**Background**

We are a young company that leases night patrols to container terminals. Guards now walk the stacks and miss hot reefers, open doors and strangers. We need a wheeled inspection robot that patrols alone. The first units go straight to paying terminals, whose yards all differ, and our own technicians look after them there.

**Goals**

- Patrol 8 hours at 1 m/s on one charge, reach 1.8 m/s, and recharge within 2.5 hours.
- Carry our zoom and thermal cameras (under 1 kg together) at least 1 m above the ground. Aim them all round and 80° up and down, and hold that aim unpowered in gusts of 20 m/s.
- Know its position and heading even while standing still.
- Let a driver talk to the control room and show a card, day or night.
- Climb 15° ramps and cross 35 mm cable covers.
- Slow down near people, stop on touching one in front or behind, and stay dead after an emergency stop until reset by hand.
- Let a technician change the battery, a wheel or a control unit on site with hand tools.

**Constraints**

- Pass an 800 mm gate, turn round in a 1.2 m aisle, and stand no taller than 1.45 m with the cameras in any position.
- Weigh at most 100 kg.
- IP65, salt air, −20 to 60 °C.
- Fit our docks: two sprung plungers 170 mm above the ground, 90 mm apart, 48 V, 18 A.
- 40 robots a year. Unit cost under €22,000 without the two cameras; tooling under €15,000 in all.
- The maker is a special-machine builder with its own machining, sheet metal, welding, coating and assembly. Its regular suppliers cover castings, forgings, extrusions, plastics, rubber, printed parts and electronics.

The designer's answer:

**What the quay asks of a wheel**

My first mass list comes to about 114 kg, over the limit, so I size for that: 114 × 9.81 / 4 = 280 N per wheel. A 15° ramp needs 280 × sin 15° × 0.115 m = 8.3 N m at each 230 mm wheel. Turning on the spot is harder, because the tyres scrub sideways. At a friction of 0.7 it takes 0.7 × 280 × 470/513 × 0.115 = 21 N m. That case sizes the drives. For bumps I take three times the static load.

**Turning in a 1.2 m aisle**

With car steering and 35° of lock, the outer front wheel runs on a radius of 470 / sin 35° = 819 mm, so a U-turn needs over 1.6 m. Two driven wheels with castors would turn tightly, but small castors stick at a 35 mm step. I drive all four wheels and steer by their speeds. The robot then turns within a circle of about 1,030 mm, measured over its corner bumpers.

**Eyes at two heights**

The cameras belong on top. A lidar up there, with its lowest line 15° down, would first see the ground over 4 m away. I put it in an open waist, with its optical window about 440 mm up, where the same line lands 1.6 m from the centre. The price is four struts and the trunk cable across its view. Each strut, 44 mm wide in its cover at a distance of about 360 mm, hides 7°.

**A dry box between the axles**

The frame is 30 × 30 × 2 mm steel tube, welded to 5 mm side plates and a folded 2 mm tub. Steel welds cheaply in a jig and makes a tight box, but it costs mass. Deck, belly plate, struts and arms are therefore aluminium. The battery, 16.2 kg, stands low on the belly plate. The motor drivers, fuses and safety relay hang from the deck on a tray.

**Four drives on swing arms**

A rigid frame would lift a wheel on uneven paving. Each wheel hangs on a milled arm, 160 mm from pivot to axle, which swings 4° down and 11° up for 42 mm of travel. The arm is alike on both faces, so one part serves all four corners. The spring gives about 12 N/mm at the wheel.

A 400 W motor with a 20:1 gearbox gives 24 N m rated and 48 N m peak. A 250 W motor at 3,000 rpm would give about 15 N m, so it would turn only on its peak torque. The 1.5 N m motor brake holds 30 N m at the wheel.

The drive is 205 mm long, and the left and right units stand 10 mm apart, which sets the track. A turned housing with two 6204 bearings keeps wheel loads off the gears. In a turn the outer bearing carries 280 × 33.5/19 + 196 × 115/19 = 1.7 kN, well below its static rating of about 6.5 kN.

**Waist and mast**

Four milled struts carry the platform. On it, two folded 3 mm sheets and a brace form the mast, which lifts the tilt axis to 1,170 mm. The computer lies on the platform plate over a finned heat sink in the open waist, so its 45 W leave a sealed body. A printed guard surrounds the fins. It must drop 35 mm to clear them, but the lidar stands 20 mm below it; when the computer is changed, the lidar therefore comes out first, then the guard with its four screws.

**Aiming the cameras**

Each camera has its own pod, one on either side of the tilt housing. Pan and tilt each have a drive of the same parts: a NEMA 17 stepper, a single-start worm and a 50-tooth bronze wheel. At 500 rpm the motor keeps about 0.33 N m, and 0.33 × 50 × 0.39 = 6.4 N m reaches the axis, against a rating of 3 N m. A 20 m/s gust on one pod's face gives 240 Pa × 1.2 × 0.0135 m² × 0.149 m = 0.6 N m.

A belt drive would need a brake or holding current. The worm's 3.6° lead locks by itself, which saves both. Its 0.1 mm of backlash leaves 0.23° of play at the axis; the encoder sits on the axis itself and reads the true angle. A slip ring lets the head pan endlessly, and pins stop the tilt 5° past its 90°.

**Skins without moulds**

An injection mould for a cover over 800 mm long would use up the tooling money. The large covers are vacuum-formed ASA on simple forms, and the skirt is one strip bent hot. The cap, booms, lamp and terminal housings are printed in PA12, since 40 sets a year don't repay tools. Printing also allows their hollow necks.

ASA grows more than the aluminium deck that holds it. Between the skirt's middle and its last side screw that makes 72 × 10⁻⁶ × 270 × 40 K = 0.8 mm, so 7 mm screw shoulders stand in 9 mm holes.

**Stopping near people**

When the lidar's warning field isn't clear, the robot slows to 0.10 m/s, or 5° a second on the spot. From there it needs 0.10 × 80 ms + 0.10²/(2 × 4.5) = 9.1 mm to stop on the level. The safety edges and corner bumpers at both ends have 16 mm of overtravel after they switch, but the corners only 7 mm at the side. Rolling free for the 80 ms until its brakes close, the robot would gain 0.2 m/s down a 15° ramp. On a touch the safety relay therefore takes the torque away only once they have closed; until then the drivers may brake the wheels, but not drive them.

Four stop buttons act through the same relay on all drives, and only a reset button restarts them.

**Bought units and their leads**

Gearmotors, dampers, tyres, battery, lidar, computer, router and safety parts are bought. Two antennas, 547 mm apart on booms, give heading at standstill. One trunk cable links base and platform through sealed connectors. The motor leads leave the tub through membrane grommets, and the camera leads run inside the hollow tilt shaft.

**Building and mending**

The frame is welded and coated, then the arms, drives and wheels go on. Deck, tray and battery follow, then skirt and top cover, lidar, struts, and the platform with its mast. Body shell, pan unit, cap and head close the build.

For service the robot stands on four jack pads. The wheel bolts are reached from below with a ring spanner. The belly plate comes down on four rods with the battery, which unplugs itself, and uncovers the drivers. The mast units clip onto rails behind a rear hatch.

**Check against the brief**

The model that follows still lacks the strut sensors, the side edges, the aluminium frame, the higher jack pads and the salt-proof pins, axles and pivot caps asked for below; all of them hold up its release.

- **Running time:** to be tested. At 153 W for the units and 37 W for rolling, 0.9 × 1,728 Wh / 190 W = 8.2 h on the level, with loudspeaker and wiper off; ramps, frost or an aged battery can take it below 8 h. So can the strut sensors asked for below, since 0.9 × 1,728 Wh / 8 h − 190 W leaves them only 4 W. If the test falls short, the battery must grow, which adds mass, unless the buyer allows a top-up at a dock mid-shift.
- **Speed:** met, 3,500 rpm / 20 × π × 0.23 m / 60 s = 2.1 m/s against 1.8.
- **Charging:** 36 Ah / 18 A = 2 h, but units left on take 153 W / 48 V = 3.2 A of that, which makes it 36 / 14.8 = 2.4 h. Which of them sleep at the dock has to be worked out; the taper at the end is to be tested. The contacts match the dock if its plungers reach past the safety edge, 30 mm further out: a question for the buyer.
- **Cameras:** height met, with the windows 1,067 mm up even looking straight down; range met at 90° each way and endless pan. Holding aim is to be tested, because a gust can rock the head within its 0.23° of play.
- **Position and heading:** to be tested among steel stacks.
- **Driver's terminal:** met for a driver on foot, with an intercom 1.0 m up, a card reader and two lamps. Whether drivers may leave their cabs, the buyer must say.
- **Ramps:** met, 8.3 of 24 N m.
- **Cable covers:** missed in a full dive, otherwise to be tested. The jack pads stand 68 mm up, but only about 37 mm with all springs compressed. In a full dive 68 − 30.5 − 132 × 41.7/470 = 26 mm is left, too little for a cover, so the pads must move up.
- **Slowing and touch stop:** missed, because the struts' blind sectors can hide a person, and the sides between the bumpers are bare. Each strut needs a sensor watching its blind sector, and each side a safety edge; both add mass. Which sensors find a person on the little power left, and how the edges are fixed, how far they give and how they reach the relay, has to be worked out. The touch stop at both ends is to be tested. Down a 15° ramp only 2 m/s² of braking is left: a creep of 0.15 m/s would take 0.15 × 80 ms + 0.15²/(2 × 2) = 17.6 mm, over the 16 mm there is, but 0.10 m/s takes 0.10 × 80 ms + 0.10²/(2 × 2) = 10.5 mm.
- **Emergency stop:** met in layout. Buttons at the rear and on the left alone would be out of reach from the front and the right, so there is one on each of the four sides.
- **Site service:** met for battery, wheels, base units and mast units, the first three with a jack; the computer's way out past the mast is to be tested. So is the lidar's, which comes out before it: it must rise 17 mm out of its pedestal, and has 20 mm under the fin guard.
- **Gate, aisle, height:** met, at 692 of 800 mm, about 1,030 of 1,200 mm, and under 1,290 of 1,450 mm at the worst tilt.
- **Mass:** missed, at an estimated 115 kg. The steel frame and the four drives are the cause. The frame must become aluminium, which is less stiff, weaker at its welds and dearer to weld; the rest of the 15 kg, and what the added sensors and edges weigh, has to be worked out.
- **IP65:** to be tested.
- **Salt air:** not shown. Pivot pins and axles are only zinc-plated, and the pivot caps are 303 stainless, which pits in salt. They need a better coating and 316, then a salt-spray test.
- **Temperature:** to be tested. At 60 °C and full load the heat sink reaches 60 + 45 × 0.7 = 92 °C; the computer's base must be rated for that, or the sink must grow. Batteries of this kind usually may not be charged above 45 to 55 °C, so charging in such heat has to be worked out. Open fins would burn a hand, so the guard's 6 mm slots stand 10 mm off them, too far for a fingertip; its effect on cooling is to be tested.
- **Cost and tooling:** not costed; prices for parts, forms and dies are due before release. Formed and printed skins, common arms and like drives for pan and tilt serve both.

design.py (build123d, millimetres) builds the pieces and their assembly, and ends with product, the parts list, where each made piece names the folder of its shop programs. Its other words: bodies: what moves as one, the first standing still; joins: how the copies of a body hold; joints: a tree, each at 0 in the pose drawn; stops: copies that meet at the end of a range; loops: pins that close a linkage; couples: gears, screws, belts and cables; rolls: how it runs on the floor; springs: their two ends; cables: drawn only; order: each copy with the way it comes from, and how far; show: about six seconds of the product at work; along: threaded on before the wire is fixed; yearly: how many are made in a year; spec: the ratings, loads, sizes and flows of such a product; drives: what moves each axis; tools: tool points with their payload; tolerances: datums, sizes and fits that matter, by piece. Part 1 of 6:

FILE: design.py
"""Wheeled port inspection robot: four sprung, driven wheels, a lidar in the open waist, a pan-tilt head.

X forward, Y left, Z up, the floor at z = 0.
"""

from functools import cache
from math import asin, atan2, cos, degrees, exp, hypot, pi, radians, sin, sqrt, tan

from build123d import *


# ------------------------------------------------------------------------------------------------ sizes
# Outlines are (front, rear, half width, corner radius, radius of the bowed ends); tiers have their z first.
CORNERS = [(1, 1), (1, -1), (-1, 1), (-1, -1)]
CORNER_NAMES = ["front left", "front right", "rear left", "rear right"]
PITCH = {3: 0.5, 4: 0.7, 5: 0.8, 6: 1, 8: 1.25}
CLEAR = {3: 3.4, 4: 4.5, 5: 5.5, 6: 6.6, 8: 9}
CLINCH_HOLE = {3: 4.2, 4: 5.4, 6: 8.7}
RIVET_HOLE, RIVET_HEAD_T = {4: 6, 6: 9}, {4: 1, 6: 1.5}
STANDOFF_D, STANDOFF_THREAD, VENT_HOLE = 7.1, 6.5, 6
PANEL_THREAD, PANEL_HOLE = 22, 22.3  # IEC 60947-5-1 panel hole, for buttons, cameras and connectors alike
BREAK = 0.5  # lead-in chamfers
EDGE_BREAK = 0.3  # on the cut edges of plates that a hand meets
TIGHT, JOURNAL = 0.015, 0.01  # N7 seats of outer rings, k6 journals of inner ones
GASKET_T, GASKET_GAP = 1, 0.8  # EPDM of 40 Shore A, free and squeezed
PAD_T, PAD_GAP, TUB_FOAM = 1.5, 1, 2.4  # closed-cell foam, squeezed by a third
RING_GROOVE = {1.5: (2, 1.15)}  # width and depth, by the O-ring's cord
PIN_RING, PIVOT_RING, FLANGE_RING, LID_RING, HOUSING_RING = (61, 1.5), (32, 4), (57, 1.5), (82, 1.5), (165, 1.5)  # bore and cord
FOAM_T, FOAM_GAP, STRIP_BITE = 4, 2.8, 1.8  # seals between the shells
BEZEL_FOAM, BEZEL_GAP = 3, 2  # squeezed by a third; the shell gives less than 0.1 between the screws
PLATFORM_STRIP, BODY_STRIP = (10, 8), 16  # the foot and height of one sealing strip, the back of the other

# Skirt and trim
PLAN = (407, -407, 330, 16, 1115)
NOSE, _, HALF_WIDTH, _, BOW = PLAN
SKIRT_T, SKIRT_LOW, SKIRT_HIGH = 5, 95, 295
SKIRT_GAP = 3  # between its ends at the rear
BELT_T, BELT_LOW, BELT_HIGH = 2, 272, 300
BELT_TAPE, BELT_TAPE_HALF = 1.6, 312  # tape, as thick as the screw heads that the trim hides; on the ends it stops short of the corners
BELT_JOINT_X, BUTT_GAP = 335, 1  # where the four strips of the trim meet
EDGE_T, EDGE_H, EDGE_Z, EDGE_HALF = 36, 30, 106, 262  # the safety edge lies on the bow only
EDGE_RAIL, EDGE_RAIL_T, EDGE_MOUTH, EDGE_FOOT, EDGE_FOOT_AT = (25, 9), 1.5, 17, 18.6, 3.5  # C-rail: width and height
CORNER_SIDE, CORNER_ROUND, CORNER_FROM = 16, 32, 336
CORNER_SCREWS_Y = (275, 303)  # from inside the skirt
EDGE_LEAD_Y, EDGE_LINK_Y, EDGE_WAY = 205, (250, 289), 7  # the lead to the relay, and the link from the edge to each corner
SILL_LIP, SILL_DROP, SILL_GRIP = 2, 12, 6
SIDE_SCREWS_X, SIDE_SCREWS_Z = (-270, -90, 90, 270), 280  # under the belt trim
END_SCREWS_Y = (-225, -75, 75, 225)  # in the rails of the safety edges
SKIRT_HOLE, SKIRT_SCREW, SKIRT_PLAY, HEAD_ROOM = 9, (7, 13, 7), 0.2, 15  # screw: shoulder, head, length of thread; the holes let the skirt grow in the sun
CONTACT_Y, CONTACT_Z, CONTACT_D, CONTACT_T, CONTACT_STEM, LUG_T = 45, 170, 40, 6, 14, 1  # on the rear face, above and behind the safety edge, for a dock with sprung plungers
BUTTON_Y, SONAR_Y, FITTING_Z = 110, 190, 225  # on the rear face

# Top cover
COVER_WALL, COVER_LOW, RIM_Z, RIM_ROUND, PLATEAU_Z, SUMMIT_Z = 3.5, 296, 316, 8, 328, 376
PLATEAU_FOOT, PLATEAU_TOP = (292, -292, 300, 60), (280, -280, 284, 48)
DOME = [(325, 256, 216, 3.6, 20), (334, 200, 168, 3, 66), (345, 148, 128, 2.6, 62), (359, 101, 93, 2.2, 30), (SUMMIT_Z, 66, 66, 2, 0)]  # z, half length, half width, fullness, reach of the ridges
RIDGE_ANGLE, RIDGE_WIDTH = 38, 30
KNOB_X, KNOB_Y, KNOB_D, KNOB_H = 196, 246, 32, 12
PEDESTAL_D, PEDESTAL_BORE, PEDESTAL_SEAT, PEDESTAL_TOP, PEDESTAL_PCD = 110, 90, 92, 398, 100
LIDAR_PLATE_T, LIDAR_PLATE_RIM = 16, 4
LIDAR_D, LIDAR_H, LIDAR_PCD, LIDAR_WAY = 109, 81, 64, 20
LOWER_GLAND, UPPER_GLAND, GLAND_H = (-262, -240), (-50, -188), 30

# Frame
TUBE, TUBE_WALL, TUBE_ROUND, FRAME_TOP = 30, 2, 3, 290
RAIL_Y, CROSS_X, CROSS_LENGTH = 150, 336, 540
RAIL_LENGTH, RAIL_NUTS_X = 2 * CROSS_X - TUBE, (-285, -100, 100, 285)
PLATE_T, PLATE_HALF, PLATE_LOW = 5, 183, 81
PLATE_IN = RAIL_Y + TUBE / 2
PLATE_OUT = PLATE_IN + PLATE_T
TUB_T, TUB_HALF, TUB_LOW, TUB_LIP = 2, 180, 83, 25
TUB_OPENING, TUB_VENT_Z, LIP_NUT_X = (300, 272, 10), 190, 193
BELLY, BELLY_T, BELLY_ENDS, BELLY_SIDES = (352, 326, 8), 4, (332, 100, 2, 2), (100, 304, 4, 2)
FLOOR_Z = TUB_LOW - RIVET_HEAD_T[6]
ENTRY_D, ENTRY_Z, ENTRY_Y = 50, 250, 40
MOTOR_WAYS, SIGNAL_WAYS = [(-9, 12), (9, 12)], [(-17, -6), (-6, -14), (6, -14), (17, -6), (0, -1)]
BAR_T, BAR_HALF, BAR_LOW, BAR_H = 8, 240, 97, 30
JACK_Z, JACK_L, TOW_EYE = 68, 38, 18
STAY_ROOT, STAY_NOSE = (92, 144), (104, 130)
PAD_D, PAD_TOP, FOOT_X, FOOT_Y = 48, 321, CROSS_X, 252
DECK_T, DECK_HALF, DECK_LOW, DECK_HEM = 3, 305, FRAME_TOP + RIVET_HEAD_T[6], 268
DECK_Z = DECK_LOW + DECK_T
DECK_WAY, PEDESTAL_WAY, DECK_WAY_D, DECK_WAYS = (-115, -90), (0, 28), 24, ((4.5, 4.5), (4.5, -4.5), (-4.5, 4.5), (-4.5, -4.5))
POST_D = 16

# Running gear
WHEELBASE, TYRE_D, TYRE_W, RIM_D, TYRE_BORE = 470, 230, 45, 170, 166
AXLE_Z, PIVOT_X, DROOP, BUMP = TYRE_D / 2, 75, 4, 11
ARM_LENGTH, ARM_T, ARM_BOSS, ARM_RING, ARM_BORE, ARM_PCD = WHEELBASE / 2 - PIVOT_X, 32, 22, 58, 84, 100
PIN_D, PIN_FLANGE, PIN_FLANGE_T, PIN_PCD = 20, 68, 9, 52
BUSH_D, BUSH_L, BUSH_FLANGE, BUSH_T = 26, 15, 32, 3  # ISO 2795
PIN_LENGTH = PIN_FLANGE_T + 2 * BUSH_T + ARM_T + 0.3  # 0.3 of end play
ARM_Y = PLATE_OUT + PIN_FLANGE_T + BUSH_T + ARM_T / 2
HUB_Y = ARM_Y + ARM_T / 2
LUG, LUG_R, LUG_HOLE, TONGUE, LUG_RELIEF = (80, 27), 11, 12, 10, 16
DAMPER_LENGTH, DAMPER_LEAN, EYE_W, CLEVIS_W = 120, 10, 16, 25
COLLAR_AT, COLLAR_T, SEAT_AT, SEAT_D = 16, 6, 26, 40
LOWER_EYE = (PIVOT_X + LUG[0], AXLE_Z + LUG[1])
UPPER_EYE = (LOWER_EYE[0] - DAMPER_LENGTH * sin(radians(DAMPER_LEAN)), LOWER_EYE[1] + DAMPER_LENGTH * cos(radians(DAMPER_LEAN)))
STUD_D, STUD_SPIGOT, STUD_SEAT, STUD_L = 24, 16, (10, 4), ARM_Y - EYE_W / 2 - PLATE_OUT
SPRING_WIRE, SPRING_D, SPRING_COILS, SPRING_FREE = 5.5, 38.5, 5.5, 80
SPRING_FITTED = DAMPER_LENGTH - COLLAR_AT - COLLAR_T - SEAT_AT
SEAT_BORE, SEAT_SHOULDER, SEAT_GROOVE, SEAL_W = 47, 40, 49.5, 7  # ISO 15 bearings 6204 and 6005, DIN 472 groove, DIN 3760 seal
HUB_FLANGE, HUB_FLANGE_T, HUB_SPIGOT, HUB_D, HUB_L = 2 * ARM_RING, 10, 4, 60, 45
HUB_BEARINGS, HUB_BEARING_W = (2, 21), 14
HUB_STACK = HUB_BEARINGS[1] + HUB_BEARING_W
AXLE_D, AXLE_END_D, AXLE_END, AXLE_STEP, AXLE_FLANGE, AXLE_FACE, SEAL_TRACK = 20, 17, -35, -3, HUB_D, 57, 30  # the gearbox's screws and their key pass the flange
AXLE_PILOT = 4  # short, so that the wheel comes off it behind the skirt and drops out below
AXLE_KEY, AXLE_KEY_AT = (5, 25, 3), (AXLE_END + AXLE_STEP) / 2  # DIN 6885: width, length, depth in the shaft
WHEEL_PCD, DISC_T, RIM_WALL, RIM_HOLES = 45, 8, 4, (8, 122, 24)
GEARMOTOR_W, GEARMOTOR_PCD, GEARMOTOR_PILOT, GEARMOTOR_FLANGE_T = 60, 70, (50, 3), 14  # the face of a 60 frame servo gearbox: four M5, pilot
GEARBOX_L, MOTOR_L, BRAKE_L, COUNTER_L, BRAKE_D, LEVER_L = 75, 80, 32, 18, 76, 70  # 205 in all, with the encoder; left and right units stand 10 apart

# The battery stands on the belly plate and plugs itself into a socket under the tray as that plate is screwed up
# To change it, the robot stands on its four jack pads, and the plate runs down four M6 rods screwed into the corner nuts.
BATTERY, BATTERY_SCREWS, BATTERY_WELL = (280, 256, 135), (230, 190), 13
TRAY, TRAY_T, TRAY_DROP = (290, 240, 6), 3, 12
TRAY_Z, TRAY_SCREWS = DECK_Z - TRAY_DROP - TRAY_T, [(side * x, y) for x, y in ((43, 108), (75, -108)) for side in (1, -1)]
TRAY_UNITS = {  # length, width, height; pattern of the screws; sockets; places
    "Motor driver": ((80, 140, 26), (60, 120, 2, 2), 3, [(98, 0), (-98, 0)]),
    "Safety relay": ((98, 56, 23), (78, 0, 2, 1), 7, [(0, -11)]),
    "Base converter": ((80, 40, 26), (60, 0, 2, 1), 4, [(98, 98)]),
    "Contactor": ((56, 56, 30), (0, 40, 1, 2), 4, [(0, 84)]),
    "Fuse block": ((80, 40, 26), (60, 0, 2, 1), 5, [(-98, 98)]),
    "Battery socket": ((44, 36, 73), (28, 0, 2, 1), 3, [(110, -94)]),
}
SOCKET_D, SOCKET_H = 9, 3
BOARD_T, BOARD_LIFT = 1.6, 8
BASE_BOARD, BASE_BOARD_HOLES, BASE_BOARD_AT = (100, 70), (90, 60), (0, -76)
AXIS_BOARD, AXIS_BOARD_HOLES = (80, 42), (72, 34)
BASE_PLUGS = {"trunk": (-32, 27), "rear driver": (-16, 27), "relay": (0, 27), "front driver": (16, 27), "supply": (32, 27), "key": (-32, -27), "left sonar": (-16, -27), "right sonar": (0, -27), "battery": (32, -27)}
AXIS_PLUGS = {"supply": (-25, 16), "onward": (-12.5, 16), "encoder": (0, 16), "wiper": (12.5, 16), "motor": (25, 16)}

# Struts: s runs inward from the foot, h up from the pad
STRUT_ANGLE, STRUT_LEAN, STRUT_W, STRUT_DEEP = 36, 27, 32, 24
TOE_S, TOE_H, TOE_BOLTS, ANKLE_S, KNEE_H, HEAD_S, HEAD_H, HEAD_BOLTS = -20, 10, (-8.5, 8.5), 20, 67, 158, 22, (126, 148)
SLEEVE_W, SLEEVE_LOW, SLEEVE_SCREW, SLEEVE_WINDOW = 44, 59, 90, (162, 24, 95)  # window: length, width, place
FOOT_CAP_D, FOOT_CAP_LOW, FOOT_CAP_TOP = 52, 4, 21

# Platform and mast
PLATFORM_Z, PLATFORM_T, PLATFORM_WALL = 552, 5, 3
STRUT_H = PLATFORM_Z - PAD_TOP
PLATFORM_TOP = PLATFORM_Z + PLATFORM_T
PLATFORM = [(PLATFORM_Z + 2, 271, -271, 221, 20, 1500), (608, 268, -268, 218, 20, 1500), (636, 223, -225, 179, 13, 9000), (696, 219, -221, 175, 12, 9000)]
PLATFORM_HIGH, PLATFORM_OPENING, PLATFORM_POSTS = PLATFORM[-1][0], (366, 290, 30), (402, 260)  # opening and posts
FRONT_CAMERA_Z, FRONT_STOP_Y = 584, -90
AXIS_X = -20  # mast, neck and pan axis
MAST_T, MAST_Y, MAST_FOOT, MAST_HEAD, MAST_FLANGE, MAST_SCREWS = 3, 100, 300, 190, 30, (250, 168)
MAST_EDGE = [(MAST_FOOT / 2, PLATFORM_TOP + MAST_FLANGE), (MAST_HEAD / 2, 892)]
BRACE_T, BRACE_L, BRACE_FLANGE, BRACE_GAP, BRACE_SCREWS = 2, 230, 22, 3, (-95, 0, 95)
FAN_AT, SPEAKER_AT, VENT_AT, PLATFORM_GAP = (12, -40), (190, 0), (-150, 0), 3  # the fan on the brace, the others on the platform's plate
FAN, FAN_PITCH, SPEAKER, SPEAKER_PITCH = (60, 60, 25), 50, (66, 66, 33), 54
MAST_UNITS = {  # length, height, depth; sockets; side and z. They clip onto rails, and come off by hand through the hatch
    "Terminal block": ((120, 44, 30), 11, (-1, 835)),
    "Mast converter": ((120, 60, 30), 6, (-1, 745)),
    "Router": ((130, 90, 30), 7, (1, 745)),
    "Head relay": ((36, 70, 45), 2, (1, 657)),
}
DIN_RAIL, DIN_RAIL_BACK, DIN_RAIL_T, DIN_RAIL_SCREWS = (130, 35, 7.5), 27, 1, (100, 0, 2, 1)  # EN 60715 TH 35-7.5
COMPUTER, COMPUTER_SCREWS, COMPUTER_SOCKETS = (200, 134, 60), (100, 100), 13  # lies on the platform's plate, over the heat sink
SINK, SINK_BASE, FIN_T, FIN_PITCH = (230, 152, 40), 5, 2, 10
GUARD_GAP, GUARD_RIM, GUARD_SLOT, GUARD_PITCH, GUARD_SCREWS = 10, 5, 6, 9, (120, 192)  # slots of 6, 10 away from the fins, keep a fingertip off them
PAN_BOARD_Z = 868

# Body
BODY_WALL, BODY_LOW, BODY_KNEE, BODY_TOP, BODY_ROUND = 2.6, 672, 690, 930, 6
BODY = (230, -232, 186, 20)  # at the knee
FRONT_LEAN, REAR_LEAN, SIDE_LEAN = 26, 20, 9
BODY_OPENING, BODY_SCREWS = (196, 204, 16), (130, 232)
TOP_PLATE, TOP_PLATE_T = (226, 256, 12), 5
TOP_PLATE_Z = BODY_TOP - BODY_WALL
MAST_TOP = TOP_PLATE_Z - TOP_PLATE_T
SIDE_CAMERA_X, SIDE_CAMERA_Z = -14, 886
REAR_CAMERA_Z, STOP_Z, SIDE_STOP_Z = 860, 790, 760  # the stop buttons are on the rear, on both sides and on the platform's front
HATCH, HATCH_T, HATCH_Z, HATCH_LAP, HATCH_EDGE = (256, 216, 14), 2, 806, 24, 11  # in the rear face
SCREEN, SCREEN_Z = (288, 168, 20), 792
SCREEN_SCREWS, SCREEN_BOSS, SCREEN_WAY_D, DISPLAY_LAP, TAPE_T = (266, 146), 9.5, 20, 5, 1  # twelve screws, just inside the seal
DISPLAY, DISPLAY_AT, SENSOR_BAR, SENSOR_BAR_AT, SENSOR_BAR_SCREWS = (215, 70), -28, (160, 30, 20), 60, 100
PRINT_WALL, PILOT_D, PILOT_DEEP = 3, 3.4, 12

# Cap, with its lamps, terminal and booms
SHOULDER_Z, SHOULDER_LEAN = 978, 26
CAP = [(990, -126, 114, 24), (1012, -98, 80, 40), (1025, -94, 74, 52)]  # z, rear, half width, corner; the front is the body's
NECK_Z, NECK, NECK_HOLE, NECK_CROWN = 1064, (53, -91, 70, 62), 68, 3
NECK_SKIRT_D, NECK_SKIRT_GAP, NECK_SKIRT_EAVE, NECK_SKIRT_TOP, NECK_DRIP = 138, 4, 11, 88, 80  # the ring that turns with the head
CAP_SCREWS, CAP_FRONT_T = (60, 190), 8
LIGHT_BAR, LIGHT_BAR_X, LIGHT_BAR_Z, LIGHT_BAR_SCREWS = (200, 42, 9), -16, 955, 140
TERMINAL, TERMINAL_AT, TERMINAL_LEAN, STALK, STALK_Z = (92, 146, 30), (145, 957), 17, (72, 64), 972
PANE, PANE_AT = (66, 62, 10), (35, -33)
GLASS_LAP = 4  # the seat all round each glass front, for an unbroken bead of glue
LAMP, LAMP_AT, LAMP_LEAN, LAMP_GLASS, LAMP_FOOT, LAMP_FOOT_AT = (78, 98, 26), (146, 170, 937), 8, (66, 70, 14), 38, (82, 958)
BOOM_ROOT, BOOM_ANGLE, BOOM_LENGTH, BOOM_SCREWS = (-153, 122, 961), 139, 231, 30
BOOM = [(0, 44, 50, 0), (50, 42, 40, 3), (BOOM_LENGTH, 38, 22, 9)]  # along, width, height, rise of the middle
ANTENNA_D, ANTENNA_STUD, TIP_D, TIP_ROOM, TIP_WALL = 116, 10, 46, 38, 4
BOOM_WAY = 14  # an SMA plug passes beside the other lead

# Worm drives of both head axes: u toward the worm, v along it, w away from the plate that carries them
MODULE, TEETH, WORM_D, WORM_W, BACKLASH = 1, 50, 16, 26, 0.1
LEAD_ANGLE = degrees(atan2(MODULE, WORM_D))
WHEEL_D = MODULE * TEETH / cos(radians(LEAD_ANGLE))
WORM_U = (WHEEL_D + WORM_D) / 2 + 0.05
WORM_HALF, WORM_BEARING_V, WORM_HUB, WORM_SET_V, MOTOR_V = 11, -24, 13, 17.5, 30
WHEEL_W, WHEEL_OUTSIDE, WHEEL_HUB_D, WHEEL_HUB_L = 9, 53.5, 38, 10
WHEEL_KEY_W, WHEEL_SET_Z = WORM_W - WHEEL_HUB_L / 2, -(WHEEL_W + WHEEL_HUB_L) / 2
BRACKET_T, BRACKET_BASE, CHEEK_T, CHEEK_W, WORM_BEARING = 5, 7, 9, 27, (8, 22, 7)  # ISO 15 bearing 608
WORM_WASHER = (4.3, 12, 1)  # ISO 7093 M4: covers the face of the bearing's inner ring
RETAINER_T, RETAINER_SCREWS = 3, [(11.5, 10), (-11.5, -10)]
SHAFT_D, SHAFT_BORE, SHAFT_GROOVE, SHAFT_KEY = 25, 14, 23.9, (4, 16, 2.5)  # a low key, for the hollow shafts
NEMA, NEMA_L, NEMA_HOLES, NEMA_PILOT = 42.3, 47, 31, 22
BRACKET_SCREWS = [(WORM_U + 15.5, -12), (WORM_U + 15.5, 14), (WORM_U - 5, -40.5)]
ENCODER_D, ENCODER_T, ENCODER_EAR, ENCODER_SCREWS = 50, 8, 3, [(-23, 20), (-23, -20)]

# Pan
HEAD_POSTS, HEAD_PLATE, HEAD_PLATE_T, HEAD_PLATE_Z = (132, MAST_SCREWS[1]), (148, 208, 20), 8, 979
PAN_Z = HEAD_PLATE_Z + HEAD_PLATE_T
PAN_FLANGE, PAN_FLANGE_T, PAN_PCD, PAN_PILOT, PAN_L = 130, 9, 115, 48, 85
PAN_BEARINGS, PAN_BEARING_W = (3, 62), 12
PAN_STACK = PAN_BEARINGS[1] + PAN_BEARING_W
PAN_SHAFT_END, PAN_HEAD_D, PAN_HEAD_PILOT, PAN_SCREWS, PAN_TAP = -40, 66, 30, (42, 24), 7.5
SLIP_RING_PCD, NECK_LEDGE, NECK_NOSE = 35, 78, NECK_HOLE - 2

# Head
TILT_Z, TILT_POSE = 1170, 4
HOUSING_W, HOUSING_ABOVE, HOUSING_BELOW, HOUSING_ROUND, HOUSING_WALL, HOUSING_HALF = 146, 62, 84, 28, 4, 72
HOUSING_Z = TILT_Z - HOUSING_BELOW
HOUSING_PORTS = [(u, v) for u in (-66, 66) for v in (-28, 50)]
HOUSING_DOWELS = [(-66, 11), (66, 11)]
END_PLATE_Y, END_PLATE_T, END_BOSS, END_BOSS_D = HOUSING_HALF, 10, 8, 56
TILT_SEAT, TILT_SEAT_DEEP, TILT_BEARING_W, TILT_SEAL = 37, 8.5, 7, 47  # ISO 15 bearing 6805, DIN 3760 seal
TILT_BOARD_U = 39
TILT_RANGE, TILT_OVERRUN, DOG_Y, DOG_T, DOG_D, DOG_W, DOG_REACH, STOP_PIN, STOP_PIN_R, STOP_PIN_DEEP = 90, 5, 62, 8, 34, 10, 30, (6, 20), 25, 7
HEAD_VENT_AT, HEAD_VENT_THREAD = (-2, 20), 12
LID_D, LID_T, LID_HOLE, LID_PCD = 88, 2, 66, 77
POD, POD_ROUND, POD_WALL, POD_PORT, POD_Y, POD_FROM, POD_TO = 116, 22, 3.5, 46, 149, -72, 88
POD_HUB_Y, POD_HUB_D, POD_HUB_L, POD_HUB_PCD, POD_HUB_PILOT = POD_Y - POD / 2 + POD_WALL, 64, 13, 48, 35
POD_HUB_NOSE = POD_WALL + 8  # runs in the lip seal, so that the keyway opens behind it
TILT_SHAFT_HALF, TILT_SLOT = 111, (34, 9, 14)  # slot: length, width, place
FACE_T, POD_TAIL, WINDOW_T, ZOOM_WINDOW, THERMAL_WINDOW, CAMERA_SCREWS = 14, 32, 4, 62, 54, (66, 40)
WIPER_AT, WIPER_PARK, WIPER_L, WIPER_SWEEP, WIPER_T, WIPER_LIFT = (36, -38), 90, 80, 85, 1.5, 4
WIPER_BITE = 0.4

LOW = (Align.CENTER, Align.CENTER, Align.MIN)
HIGH = (Align.CENTER, Align.CENTER, Align.MAX)


# ------------------------------------------------------------------------------------------------ tools of the trade
def facing(origin, normal, across=None):
    return Location(Plane(origin, x_dir=across, z_dir=normal))


def grid(dx, dy, nx=2, ny=2):
    return [((i - (nx - 1) / 2) * dx, (j - (ny - 1) / 2) * dy) for i in range(nx) for j in range(ny)]


def circle(pcd, count, start=45):
    return [(pcd / 2 * cos(radians(start + k * 360 / count)), pcd / 2 * sin(radians(start + k * 360 / count))) for k in range(count)]


def above(points, z=0, at=Location()):
    return [at * Pos(x, y, z) for x, y in points]


def below(points, z=0, at=Location()):
    return [at * Location((x, y, z), (180, 0, 0)) for x, y in points]


def radial(d, z, count):
    """Places round a cylinder, facing out."""
    return [facing((x, y, z), (x, y, 0)) for x, y in circle(d, count, 0)]


def half_section(profile):
    """Radius and z of a profile's corners, given as (diameter, z); a third number is that corner's chamfer."""
    corners = []
    for before, (d, z, *edge), after in zip(profile[-1:] + profile[:-1], profile, profile[1:] + profile[:1]):
        here = Vector(d / 2, z)
        corners += [here + (Vector(p[0] / 2, p[1]) - here).normalized() * edge[0] for p in (before, after)] if edge else [here]
    return corners


def turned(profile):
    with BuildPart(mode=Mode.PRIVATE) as part:
        with BuildSketch(Plane.XZ):
            with BuildLine():
                Polyline(*half_section(profile), close=True)
            make_face()
        revolve(axis=Axis.Z)
    return part.part


def drill(places, d, depth):
    """Plain holes, each down the -Z of its place."""
    with Locations(*places):
        Cylinder(d / 2, depth, align=HIGH, mode=Mode.SUBTRACT)


def tap(places, d, depth):
    """Blind tapped holes, with the drill's run-out below the thread."""
    core, end = d - PITCH[d], depth + 2 * PITCH[d]
    tool = turned([(0, 0), (d, 0), (d, -depth), (core, -depth), (core, -end), (0, -end - 0.3 * core)])
    with Locations(*places):
        add(tool, mode=Mode.SUBTRACT)


def sink(places, d, depth):
    """Clearance holes, countersunk for ISO 10642 screws."""
    head = 2.24 * d + 0.1
    tool = turned([(0, 1), (head, 1), (head, 0), (CLEAR[d], (CLEAR[d] - head) / 2), (CLEAR[d], -depth), (0, -depth)])
    with Locations(*places):
        add(tool, mode=Mode.SUBTRACT)


def ring_groove(place, ring):
    """The groove of an O-ring in a face."""
    (width, depth), middle = RING_GROOVE[ring[1]], sum(ring)
    with Locations(place):
        add(turned([(middle - width, 0), (middle + width, 0), (middle + width, -depth), (middle - width, -depth)]), mode=Mode.SUBTRACT)


def within(size, by):
    """Length, width and corner radius of a rounded rectangle that lies so far inside another."""
    return size[0] - 2 * by, size[1] - 2 * by, max(size[2] - by, 3)


def recess(place, size, depth):
    with BuildSketch(Plane(place)) as plan:
        RectangleRounded(*size)
    extrude(plan.sketch, amount=-depth, dir=Plane(place).z_dir, mode=Mode.SUBTRACT)


def keyway(place, key):
    """A closed keyway along the X of a place on the shaft's crown."""
    with BuildSketch(Plane(place)) as slot:
        SlotOverall(key[1], key[0])
    extrude(slot.sketch, amount=-key[2], dir=Plane(place).z_dir, mode=Mode.SUBTRACT)


def folded(path, thickness):
    """The section of a bent sheet along its middle line; the inner radius is one thickness."""
    with BuildSketch(mode=Mode.PRIVATE) as section:
        with BuildLine():
            FilletPolyline(*path, radius=1.5 * thickness)
        trace(line_width=thickness)
    return section.sketch


def outline(front, rear, half, corner, bow=None, inset=0.0, z=0.0):
    """A plan with straight sides, round corners and straight or bowed ends."""
    front, rear, half, corner = front - inset, rear + inset, half - inset, corner - inset
    lean = asin((half - corner) / (bow - inset - corner)) if bow else 0
    sag = (bow - inset - corner) * (1 - cos(lean)) if bow else 0
    middle, ends = (lean + pi / 2) / 2, []
    for way, end in ((1, front), (-1, rear)):
        right, left = ([Vector(end - way * (corner + sag - corner * cos(a)), side * way * (half - corner + corner * sin(a)), z) for a in (lean, middle, pi / 2)] for side in (-1, 1))
        across = Edge.make_three_point_arc(right[0], (end, 0, z), left[0]) if bow else Edge.make_line(right[0], left[0])
        ends.append([Edge.make_three_point_arc(*right[::-1]), across, Edge.make_three_point_arc(*left)])
    fore, aft = ends
    return Face(Wire([*fore, Edge.make_line(fore[-1] @ 1, aft[0] @ 0), *aft, Edge.make_line(aft[-1] @ 1, fore[0] @ 0)]))


def tiers(rows, inset=0.0):
    return Solid.make_loft([outline(*row[1:], inset=inset, z=row[0]).outer_wire() for row in rows], ruled=True)


def on_bow(way, y, z, inset=0):
    """A place on the front (1) or rear (-1) of the skirt, facing out."""
    a = asin(y / BOW)
    return facing((way * (NOSE - BOW + (BOW - inset) * cos(a)), (BOW - inset) * sin(a), z), (way * cos(a), sin(a), 0), (0, 0, 1))


def body_at(z, wall=0.0):
    """The body's outline at a height, or that of its inside."""
    front, rear, side = ((z - BODY_KNEE) * tan(radians(a)) + wall / cos(radians(a)) for a in (FRONT_LEAN, REAR_LEAN, SIDE_LEAN))
    return BODY[0] - front, BODY[1] + rear, BODY[2] - side, BODY[3] - wall


def on_front(y, z):
    return facing((body_at(z)[0], y, z), (cos(radians(FRONT_LEAN)), 0, sin(radians(FRONT_LEAN))), (0, 1, 0))


def on_rear(y, z):
    return facing((body_at(z)[1], y, z), (-cos(radians(REAR_LEAN)), 0, sin(radians(REAR_LEAN))), (0, -1, 0))


def on_side(side, x, z):
    return facing((x, side * body_at(z)[2], z), (0, side * cos(radians(SIDE_LEAN)), sin(radians(SIDE_LEAN))), (-side, 0, 0))


def shoulder_at(z, wall=0.0):
    front, rear, _, corner = body_at(z, wall)
    return front, rear, body_at(BODY_TOP)[2] - (z - BODY_TOP) * tan(radians(SHOULDER_LEAN)) - wall / cos(radians(SHOULDER_LEAN)), corner


def damper_length(swing):
    """From eye to eye, with the arm swung up by so many degrees."""
    eye = Vector(*LUG).rotate(Axis.Z, swing)
    return hypot(PIVOT_X + eye.X - UPPER_EYE[0], AXLE_Z + eye.Y - UPPER_EYE[1])


# ------------------------------------------------------------------------------------------------ places that several pieces share
FLIP = Rot(180, 0, 0)
HALF_TURNS = [Rot(0, 0, 0), Rot(0, 0, 180)]
STRUTS = [Location((sx * FOOT_X, sy * FOOT_Y, PAD_TOP), (0, 0, degrees(atan2(-sy * sin(radians(STRUT_ANGLE)), -sx * cos(radians(STRUT_ANGLE)))))) for sx, sy in CORNERS]
STRUT_HEADS = [tuple((strut * Pos(s, 0, 0)).position)[:2] for strut in STRUTS for s in HEAD_BOLTS]
SHIN = facing((ANKLE_S, 0, KNEE_H), (sin(radians(STRUT_LEAN)), 0, cos(radians(STRUT_LEAN))), (cos(radians(STRUT_LEAN)), 0, -sin(radians(STRUT_LEAN))))
KNOBS = grid(2 * KNOB_X, 2 * KNOB_Y)
RAIL_NUTS = [(x, side * RAIL_Y) for side in (1, -1) for x in RAIL_NUTS_X]
DECK_NUTS, BELLY_NUTS = RAIL_NUTS + grid(2 * LIP_NUT_X, 0, 2, 1), grid(*BELLY_ENDS) + grid(*BELLY_SIDES)
TUB_VENT = facing((TUB_T - TUB_HALF, 0, TUB_VENT_Z), (1, 0, 0))
SIDE_SCREWS = [facing((x, side * HALF_WIDTH, SIDE_SCREWS_Z), (0, side, 0)) for side in (1, -1) for x in SIDE_SCREWS_X]
END_SCREWS = [on_bow(way, y, EDGE_Z) for way in (1, -1) for y in END_SCREWS_Y]
CORNER_SCREWS, EDGE_LINKS = ([on_bow(sx, sy * y, EDGE_Z) for sx, sy in CORNERS for y in places] for places in (CORNER_SCREWS_Y, EDGE_LINK_Y))
CONTACTS = [on_bow(-1, side * CONTACT_Y, CONTACT_Z) for side in (1, -1)]
REAR_FITTINGS = [on_bow(-1, y, FITTING_Z) for y in (BUTTON_Y, -BUTTON_Y, SONAR_Y, -SONAR_Y)]  # reset button, key switch, two sonars
ENTRIES = [facing((way * TUB_HALF, side * ENTRY_Y, ENTRY_Z), (way, 0, 0), (0, way, 0)) for way, side in CORNERS]
EDGE_LEADS = [on_bow(way, EDGE_LEAD_Y, EDGE_Z) for way in (1, -1)]
TRAY_HOLES = [(x + dx, y + dy) for _, pattern, _, places in TRAY_UNITS.values() for x, y in places for dx, dy in grid(*pattern)]
BASE_BOARD_POSTS = [(BASE_BOARD_AT[0] + x, BASE_BOARD_AT[1] + y) for x, y in grid(*BASE_BOARD_HOLES)]
MIDDLE = Pos(AXIS_X, 0, 0)
PLATFORM_DRAFT = (PLATFORM[0][1] - PLATFORM[1][1]) / (PLATFORM[1][0] - PLATFORM[0][0])
FRONT_CAMERA = facing((PLATFORM[0][1] - (FRONT_CAMERA_Z - PLATFORM[0][0]) * PLATFORM_DRAFT, 0, FRONT_CAMERA_Z), (1, 0, PLATFORM_DRAFT), (0, 1, 0))
PLATFORM_BOW = PLATFORM[0][5]
FRONT_STOP = Pos(FRONT_CAMERA.position.X - PLATFORM_BOW, 0, FRONT_CAMERA_Z) * Rot(0, 0, degrees(asin(FRONT_STOP_Y / PLATFORM_BOW))) * facing((PLATFORM_BOW, 0, 0), (1, 0, PLATFORM_DRAFT), (0, 1, 0))
MAST_RISE = (Vector(MAST_EDGE[1][0], 0, MAST_EDGE[1][1]) - Vector(MAST_EDGE[0][0], 0, MAST_EDGE[0][1])).normalized()
BRACE = facing(((MAST_EDGE[0][0] + MAST_EDGE[1][0]) / 2, 0, (MAST_EDGE[0][1] + MAST_EDGE[1][1]) / 2), (MAST_RISE.Z, 0, -MAST_RISE.X), (0, 1, 0))  # from the mast's middle
BRACE_HOLES = [facing((side * (MAST_Y + BRACE_T), along, -BRACE_FLANGE / 2), (side, 0, 0)) for side in (1, -1) for along in BRACE_SCREWS]
HATCH_PLACE = on_rear(0, HATCH_Z)
HATCH_SCREWS = [p for k, p in enumerate(grid(*[(side - 2 * HATCH_EDGE) / 3 for side in HATCH[:2]], 4, 4)) if k not in (5, 6, 9, 10)]
HATCH_FITTINGS = [(0, (z - HATCH_Z) / cos(radians(REAR_LEAN))) for z in (REAR_CAMERA_Z, STOP_Z)]
BODY_FITTINGS = [*[on_side(side, SIDE_CAMERA_X, SIDE_CAMERA_Z) for side in (1, -1)], *above(HATCH_FITTINGS, PAD_GAP + HATCH_T, HATCH_PLACE)]  # three cameras, stop button
SIDE_STOP, RIGHT_STOP, SCREEN_PLACE = on_side(1, SIDE_CAMERA_X, SIDE_STOP_Z), on_side(-1, SIDE_CAMERA_X, SIDE_STOP_Z), on_front(0, SCREEN_Z)
SCREEN_WAYS = [(-14, DISPLAY_AT), (14, SENSOR_BAR_AT)]
BEZEL_SCREWS = grid(SCREEN_SCREWS[0] / 4, SCREEN_SCREWS[1], 5, 2) + grid(SCREEN_SCREWS[0], 0, 2, 1)
LIGHT_BARS = [facing((LIGHT_BAR_X, side * shoulder_at(LIGHT_BAR_Z)[2], LIGHT_BAR_Z), (0, side * cos(radians(SHOULDER_LEAN)), sin(radians(SHOULDER_LEAN))), (-side, 0, 0)) for side in (1, -1)]
STALK_PLACE, STALK_SCREWS = on_front(0, STALK_Z), grid(STALK[0] - 20, 0, 2, 1)
TERMINAL_PLACE = facing((TERMINAL_AT[0], 0, TERMINAL_AT[1]), (cos(radians(TERMINAL_LEAN)), 0, sin(radians(TERMINAL_LEAN))), (0, 1, 0))
LAMP_FEET, LAMP_SCREWS = [on_front(side * LAMP_FOOT_AT[0], LAMP_FOOT_AT[1]) for side in (1, -1)], grid(0, 26, 1, 2)
LAMPS = [facing((LAMP_AT[0], side * LAMP_AT[1], LAMP_AT[2]), (cos(radians(LAMP_LEAN)), 0, sin(radians(LAMP_LEAN))), (0, 1, 0)) for side in (1, -1)]
BOOMS = [Location((BOOM_ROOT[0], side * BOOM_ROOT[1], BOOM_ROOT[2]), (0, 0, side * BOOM_ANGLE)) for side in (1, -1)]
BOOM_SEAT, BOOM_SCREW_SEAT = facing((0, 0, 0), (-1, 0, 0), (0, 1, 0)), 4
PADS = {  # foam under each fitting, in a recess whose rim takes the screws' force: outline, screws, way for the cable, places
    "Light bar pad": (within((*LIGHT_BAR[:2], 6), 3), grid(LIGHT_BAR_SCREWS, 0, 2, 1), ((0, 0), 12), LIGHT_BARS),
    "Terminal pad": (within((*STALK, 13), 2.5), STALK_SCREWS, ((0, 0), 12), [STALK_PLACE]),
    "Lamp pad": (within((LAMP_FOOT, LAMP_FOOT, 7.6), 2), LAMP_SCREWS, ((0, 0), 12), LAMP_FEET),
    "Boom pad": (within((*BOOM[0][1:3], 8), 3), grid(0, BOOM_SCREWS, 1, 2), ((0, 0), BOOM_WAY), [boom * BOOM_SEAT * FLIP for boom in BOOMS]),
    "Sensor bar pad": (within((*SENSOR_BAR[:2], 8), 3), grid(SENSOR_BAR_SCREWS, 0, 2, 1), ((SCREEN_WAYS[1][0], 0), 14), [SCREEN_PLACE * Pos(0, SENSOR_BAR_AT, SCREEN[2])]),
}
CAP_PADS = [name for name in PADS if name != "Sensor bar pad"]
PAN_DRIVE = facing((AXIS_X, 0, HEAD_PLATE_Z), (0, 0, -1), (1, 0, 0))
END_PLATES = [facing((AXIS_X, side * END_PLATE_Y, TILT_Z), (0, -side, 0), (-side, 0, 0)) for side in (-1, 1)]  # the right one carries the drive
WORM_AXIS = facing((WORM_U, 0, WORM_W), (0, 1, 0), (0, 0, 1))
TILT_BOARD_POSTS = [(TILT_BOARD_U + y, x) for x, y in grid(*AXIS_BOARD_HOLES)]
POD_PORTS = grid(2 * POD_PORT, 2 * POD_PORT)
STOP_ANGLE = radians(TILT_RANGE + TILT_OVERRUN) + asin((DOG_W + STOP_PIN[0]) / 2 / STOP_PIN_R)
STOP_PINS = [(-STOP_PIN_R * cos(STOP_ANGLE), side * STOP_PIN_R * sin(STOP_ANGLE)) for side in (1, -1)]


# ------------------------------------------------------------------------------------------------ frame
def tube_section():
    with BuildSketch(mode=Mode.PRIVATE) as section:
        RectangleRounded(TUBE, TUBE, TUBE_ROUND)
        RectangleRounded(TUBE - 2 * TUBE_WALL, TUBE - 2 * TUBE_WALL, TUBE_ROUND - TUBE_WALL, mode=Mode.SUBTRACT)
    return section.sketch


def make_rail():
    with BuildPart() as rail:
        with BuildSketch(Plane.YZ):
            add(tube_section())
        extrude(amount=RAIL_LENGTH / 2, both=True)
        drill(above([(x, 0) for x in RAIL_NUTS_X], TUBE / 2), RIVET_HOLE[6], TUBE_WALL)
    return rail.part


def make_cross_tube():
    with BuildPart() as tube:
        with BuildSketch(Plane.XZ):
            add(tube_section())
        extrude(amount=CROSS_LENGTH / 2, both=True)
    return tube.part


def make_side_plate():
    """Lies flat: x along the robot, y up from the floor."""
    with BuildPart() as plate:
        with BuildSketch() as blank:
            with Locations((0, PLATE_LOW)):
                Rectangle(2 * PLATE_HALF, FRAME_TOP - TUBE_ROUND - PLATE_LOW, align=(Align.CENTER, Align.MIN))
            fillet(blank.vertices(), 3)
            with Locations((PIVOT_X, AXLE_Z), (-PIVOT_X, AXLE_Z)):
                Circle(PIN_D / 2 + 0.15, mode=Mode.SUBTRACT)
                with PolarLocations(PIN_PCD / 2, 4, 45):
                    Circle(6 / 2, mode=Mode.SUBTRACT)  # M6
            with Locations(UPPER_EYE, (-UPPER_EYE[0], UPPER_EYE[1])):
                Circle(STUD_SPIGOT / 2 + 0.15, mode=Mode.SUBTRACT)
        extrude(amount=PLATE_T)
    return plate.part


def hat(brim, wall, crown, brim_z):
    """The middle line of a sheet with four bends."""
    return [(-brim, brim_z), (-wall, brim_z), (-wall, crown), (wall, crown), (wall, brim_z), (brim, brim_z)]


TUB_FOLD = hat(TUB_HALF + TUB_LIP, TUB_HALF - TUB_T / 2, TUB_LOW + TUB_T / 2, FRAME_TOP - TUB_T / 2)


def make_tub():
    """Both bulkheads, and between them the rim of the opening for the belly plate."""
    with BuildPart() as tub:
        with BuildSketch(Plane.XZ):
            add(folded(TUB_FOLD, TUB_T))
        extrude(amount=PLATE_IN, both=True)
        with Locations((0, RAIL_Y + 1, FRAME_TOP - TUBE), (0, -RAIL_Y - 1, FRAME_TOP - TUBE)):
            Box(RAIL_LENGTH, TUBE + 2.6, 2 * TUBE, align=LOW, mode=Mode.SUBTRACT)
        drill(ENTRIES, ENTRY_D, TUB_T)
        drill([TUB_VENT], VENT_HOLE, TUB_T)
        recess(Pos(0, 0, TUB_LOW + TUB_T), TUB_OPENING, TUB_T)
        drill(above(BELLY_NUTS, TUB_LOW + TUB_T) + above(DECK_NUTS[-2:], FRAME_TOP), RIVET_HOLE[6], TUB_T)
    return tub.part


def make_belly_plate():
    with BuildPart() as plate:
        with BuildSketch():
            RectangleRounded(*BELLY)
        extrude(amount=-BELLY_T)
        drill(above(BELLY_NUTS + grid(*BATTERY_SCREWS)), CLEAR[6], BELLY_T)
    return plate.part


def foam_frame(outer, inner, thickness, holes=(), d=0):
    with BuildPart() as seal:
        with BuildSketch():
            RectangleRounded(*outer)
            RectangleRounded(*inner, mode=Mode.SUBTRACT)
            for at in holes:
                with Locations(at):
                    Circle(d / 2, mode=Mode.SUBTRACT)
        extrude(amount=thickness / 2, both=True)
    return seal.part


def make_belly_seal():
    """The rivet nuts' heads set its squeeze."""
    return foam_frame(BELLY, TUB_OPENING, TUB_FOAM, BELLY_NUTS, 13.4)


def make_gusset():
    """Lies flat: x along the robot, y up from the floor. Its foot is a jack pad, with an eye to tow or lash the robot by."""
    nose = NOSE - BOW + sqrt((BOW - SKIRT_T - BAR_T) ** 2 - (RAIL_Y + PLATE_T / 2) ** 2)
    top, back, toe = FRAME_TOP - TUBE, CROSS_X + TUBE / 2 - TUBE_ROUND, nose - 16
    with BuildPart() as gusset:
        with BuildSketch():
            Polygon((back - 52, top), (toe - 24, BAR_LOW + BAR_H), (toe - JACK_L, BAR_LOW), (toe - JACK_L, JACK_Z), (toe, JACK_Z), (nose, BAR_LOW), (nose, BAR_LOW + BAR_H), (back, top), align=None)
            with Locations((toe - JACK_L / 2, JACK_Z + TOW_EYE)):
                Circle(TOW_EYE / 2, mode=Mode.SUBTRACT)
        extrude(amount=PLATE_T / 2, both=True)
    return gusset.part


def make_skirt_stay():
    """Lies flat: x across the robot, y up from the floor. Takes a knock on the skirt's side, between the wheels."""
    nose, (low, high) = HALF_WIDTH - SKIRT_T, STAY_NOSE
    with BuildPart() as stay:
        with BuildSketch():
            Polygon((PLATE_OUT, STAY_ROOT[0]), (nose, low), (nose, high - 6), (nose - 6, high), (PLATE_OUT, STAY_ROOT[1]), align=None)
        extrude(amount=PLATE_T / 2, both=True)
    return stay.part


BAR_SPAN, BAR_R = degrees(asin(BAR_HALF / BOW)), BOW - SKIRT_T - BAR_T / 2
BAR_THREADS, BAR_WAYS = ([on_bow(1, y, EDGE_Z) for y in places] for places in (END_SCREWS_Y, (EDGE_LEAD_Y, -EDGE_LEAD_Y)))


def make_bumper_bar():
    with BuildPart() as bar:
        with BuildSketch(Plane.XY.offset(BAR_LOW)):
            with BuildLine():
                CenterArc((NOSE - BOW, 0), BAR_R, -BAR_SPAN, 2 * BAR_SPAN)
            trace(line_width=BAR_T)
        extrude(amount=BAR_H)
        drill(BAR_THREADS, 4, 2 * BAR_T)  # M4
        drill(BAR_WAYS, EDGE_WAY, 2 * BAR_T)
    return bar.part


PAD = [(0, FRAME_TOP - PAD_TOP), (PAD_D, FRAME_TOP - PAD_TOP, BREAK), (PAD_D, 0, 1), (0, 0)]


def make_foot_pad():
    with BuildPart() as pad:
        add(turned(PAD))
        tap(above([(s, 0) for s in TOE_BOLTS]), 8, 18)
    return pad.part


STUD = [(0, 0.5 - PLATE_T), (STUD_SPIGOT, 0.5 - PLATE_T, BREAK), (STUD_SPIGOT, 0), (STUD_D, 0), (STUD_D, STUD_L, BREAK), (0, STUD_L)]


def make_damper_stud():
    with BuildPart() as stud:
        add(turned(STUD))
        tap([Pos(0, 0, STUD_L)], 8, STUD_SEAT[1] + 15)
        drill([Pos(0, 0, STUD_L)], *STUD_SEAT)  # the bolt's shoulder takes the bending
    return stud.part


DECK_FOLD = hat(0, HALF_WIDTH - SKIRT_T - DECK_T / 2, DECK_LOW + DECK_T / 2, DECK_HEM)[1:-1]


def make_deck():
    with BuildPart() as deck:
        with BuildSketch(Plane.YZ):
            add(folded(DECK_FOLD, DECK_T))
        extrude(amount=DECK_HALF, both=True)
        drill(above(DECK_NUTS + KNOBS, DECK_Z), CLEAR[6], DECK_T)
        drill(above(circle(PEDESTAL_PCD, 4), DECK_Z), CLEAR[5], DECK_T)
        drill(above([DECK_WAY, PEDESTAL_WAY], DECK_Z), DECK_WAY_D, DECK_T)
        drill(above(TRAY_SCREWS, DECK_Z), STANDOFF_D, DECK_T)
        drill(SIDE_SCREWS, CLINCH_HOLE[4], SKIRT_T + DECK_T)
    return deck.part


def make_deck_seal():
    """The rivet nuts' heads set its squeeze."""
    outer, inner = (2 * (TUB_HALF + TUB_LIP - 1), 2 * (PLATE_IN - TUBE_ROUND), 6), (2 * (TUB_HALF + TUB_T), 2 * (PLATE_IN - TUBE + TUBE_ROUND), 6)
    return foam_frame(outer, inner, TUB_FOAM, [p for p in DECK_NUTS if abs(p[0]) < outer[0] / 2], 13.4)


def make_tray():
    """z = 0 is its lower face, which carries the units."""
    with BuildPart() as tray:
        with BuildSketch():
            RectangleRounded(*TRAY)
        extrude(amount=TRAY_T)
        drill(above(TRAY_SCREWS + TRAY_HOLES, TRAY_T), CLEAR[4], TRAY_T)
        drill(above(BASE_BOARD_POSTS, TRAY_T), CLINCH_HOLE[3], TRAY_T)
        drill(above([DECK_WAY, PEDESTAL_WAY], TRAY_T), DECK_WAY_D, TRAY_T)
    return tray.part


def board(size, holes):
    with BuildPart() as laminate:
        with BuildSketch():
            RectangleRounded(*size, 2)
            with Locations(*grid(*holes)):
                Circle(3.2 / 2, mode=Mode.SUBTRACT)
        extrude(amount=BOARD_T)
    return laminate.part


def make_base_board():
    return board(BASE_BOARD, BASE_BOARD_HOLES)


def make_axis_board():
    return board(AXIS_BOARD, AXIS_BOARD_HOLES)


# ------------------------------------------------------------------------------------------------ running gear
PIN = [(0, 1 - PLATE_T), (PIN_D, 1 - PLATE_T, BREAK), (PIN_D, 0), (PIN_FLANGE, 0, BREAK), (PIN_FLANGE, PIN_FLANGE_T, BREAK), (PIN_D - 0.05, PIN_FLANGE_T), (PIN_D - 0.05, PIN_LENGTH, 1), (0, PIN_LENGTH)]
PIN_SCREW_SEAT = 4


def make_pivot_pin():
    with BuildPart() as pin:
        add(turned(PIN))
        drill(above(circle(PIN_PCD, 4), PIN_FLANGE_T), CLEAR[6], PIN_FLANGE_T)
        drill(above(circle(PIN_PCD, 4), PIN_FLANGE_T), 11, PIN_FLANGE_T - PIN_SCREW_SEAT)
        tap([Pos(0, 0, PIN_LENGTH)], 8, 18)
        ring_groove(FLIP, PIN_RING)  # round the screws, whose holes lead into the tub
    return pin.part


PIVOT_CAP_D, PIVOT_CAP_T = 42, 5
PIVOT_CAP = [(CLEAR[8], 0), (PIVOT_CAP_D, 0, BREAK), (PIVOT_CAP_D, PIVOT_CAP_T, 1), (CLEAR[8], PIVOT_CAP_T)]

def make_pivot_cap():
    """An O-ring round each bush's flange, against this cap and the pin's flange, keeps the grease in and the spray out."""
    with BuildPart() as cap:
        add(turned(PIVOT_CAP))
    return cap.part


def make_swing_arm():
    """Origin on the pivot, x toward the axle, y up; alike on both faces, so that it serves all four corners. The wheel's drive passes through its eye."""
    with BuildPart() as arm:
        with BuildSketch() as blank:
            with Locations((ARM_LENGTH / 2, 0)):
                SlotCenterToCenter(ARM_LENGTH, 2 * ARM_BOSS)
            with Locations((ARM_LENGTH, 0)):
                Circle(ARM_RING)
            with Locations((LUG[0], LUG[1] / 2)):
                SlotCenterToCenter(LUG[1], 2 * LUG_R, rotation=90)
            fillet([v for v in blank.vertices() if abs(abs(v.Y) - ARM_BOSS) < 0.01 and v.X > ARM_LENGTH - ARM_RING], 7)
            fillet([v for v in blank.vertices() if abs(v.Y - ARM_BOSS) < 0.01 and abs(abs(v.X - LUG[0]) - LUG_R) < 0.01], 4.5)
            with Locations(LUG):
                Circle(LUG_HOLE / 2, mode=Mode.SUBTRACT)
            Circle(BUSH_D / 2, mode=Mode.SUBTRACT)
            with Locations((ARM_LENGTH, 0)):
                Circle(ARM_BORE / 2, mode=Mode.SUBTRACT)
                with PolarLocations(ARM_PCD / 2, 4, 45):
                    Circle(8 / 2, mode=Mode.SUBTRACT)  # M8
        extrude(amount=ARM_T / 2, both=True)
        for side in (1, -1):  # leaves a tongue for the damper's clevis
            with Locations((*LUG, side * (ARM_T + TONGUE) / 4)):
                Cylinder(LUG_RELIEF, (ARM_T - TONGUE) / 2, mode=Mode.SUBTRACT)
        mouths = arm.edges().filter_by(GeomType.CIRCLE).filter_by(lambda e: round(2 * e.radius, 2) in (BUSH_D, ARM_BORE))
        chamfer(mouths, BREAK)
    return arm.part


def bearing_seat(start, stack, end):
    """The bore of a housing from its mouth inward: seal, circlip groove, bearings, shoulder."""
    bore = SEAT_BORE - TIGHT
    return [(bore, end, 0.8), (bore, stack + 1.85), (SEAT_GROOVE, stack + 1.85), (SEAT_GROOVE, stack), (bore, stack), (bore, start), (SEAT_SHOULDER, start)]


GEARMOTOR_FACE, GEARMOTOR_NOSE = -HUB_SPIGOT, GEARMOTOR_PILOT[1] - HUB_SPIGOT
HUB = [(SEAT_SHOULDER, GEARMOTOR_NOSE + 0.3), (GEARMOTOR_PILOT[0], GEARMOTOR_NOSE + 0.3), (GEARMOTOR_PILOT[0], GEARMOTOR_FACE, BREAK), (ARM_BORE - 0.04, GEARMOTOR_FACE, BREAK), (ARM_BORE - 0.04, 0),
       (HUB_FLANGE, 0, BREAK), (HUB_FLANGE, HUB_FLANGE_T, BREAK), (HUB_D, HUB_FLANGE_T), (HUB_D, HUB_L, BREAK), *bearing_seat(HUB_BEARINGS[0], HUB_STACK, HUB_L)]


def make_hub_housing():
    """The gearbox is screwed to its back, on a pilot; both go into the arm as one, from outside."""
    with BuildPart() as housing:
        add(turned(HUB))
        drill(above(circle(ARM_PCD, 4), HUB_FLANGE_T), CLEAR[8], HUB_FLANGE_T)
        drill(above(circle(GEARMOTOR_PCD, 4), HUB_FLANGE_T), CLEAR[5], HUB_FLANGE_T + HUB_SPIGOT)
    return housing.part


def spacer(bore, length):
    return [(bore + 0.2, 0, 0.3), (bore + 6, 0, 0.3), (bore + 6, length, 0.3), (bore + 0.2, length, 0.3)]


HUB_SPACER = spacer(AXLE_D, HUB_BEARINGS[1] - HUB_BEARINGS[0] - HUB_BEARING_W)


def make_hub_spacer():
    with BuildPart() as sleeve:
        add(turned(HUB_SPACER))
    return sleeve.part


def groove(d, floor, start):
    """A DIN 471 groove, 1.3 wide, in a rising profile."""
    return [(d, start), (floor, start), (floor, start + 1.3), (d, start + 1.3)]


AXLE = [(0, AXLE_END), (AXLE_END_D - 0.02, AXLE_END, 1), (AXLE_END_D - 0.02, AXLE_STEP), (AXLE_D + JOURNAL, AXLE_STEP, 1), *groove(AXLE_D + JOURNAL, 19, HUB_BEARINGS[0] - 1.3), (AXLE_D + JOURNAL, HUB_STACK),
        (27, HUB_STACK), (27, HUB_STACK + 1.5), (SEAL_TRACK, HUB_STACK + 4), (SEAL_TRACK, HUB_L + 2), (AXLE_FLANGE, HUB_L + 2, BREAK), (AXLE_FLANGE, AXLE_FACE, BREAK),
        (SEAL_TRACK - 0.05, AXLE_FACE), (SEAL_TRACK - 0.05, AXLE_FACE + AXLE_PILOT, 1), (0, AXLE_FACE + AXLE_PILOT)]
AXLE_CROWN = facing((AXLE_END_D / 2, 0, AXLE_KEY_AT), (1, 0, 0), (0, 0, 1))
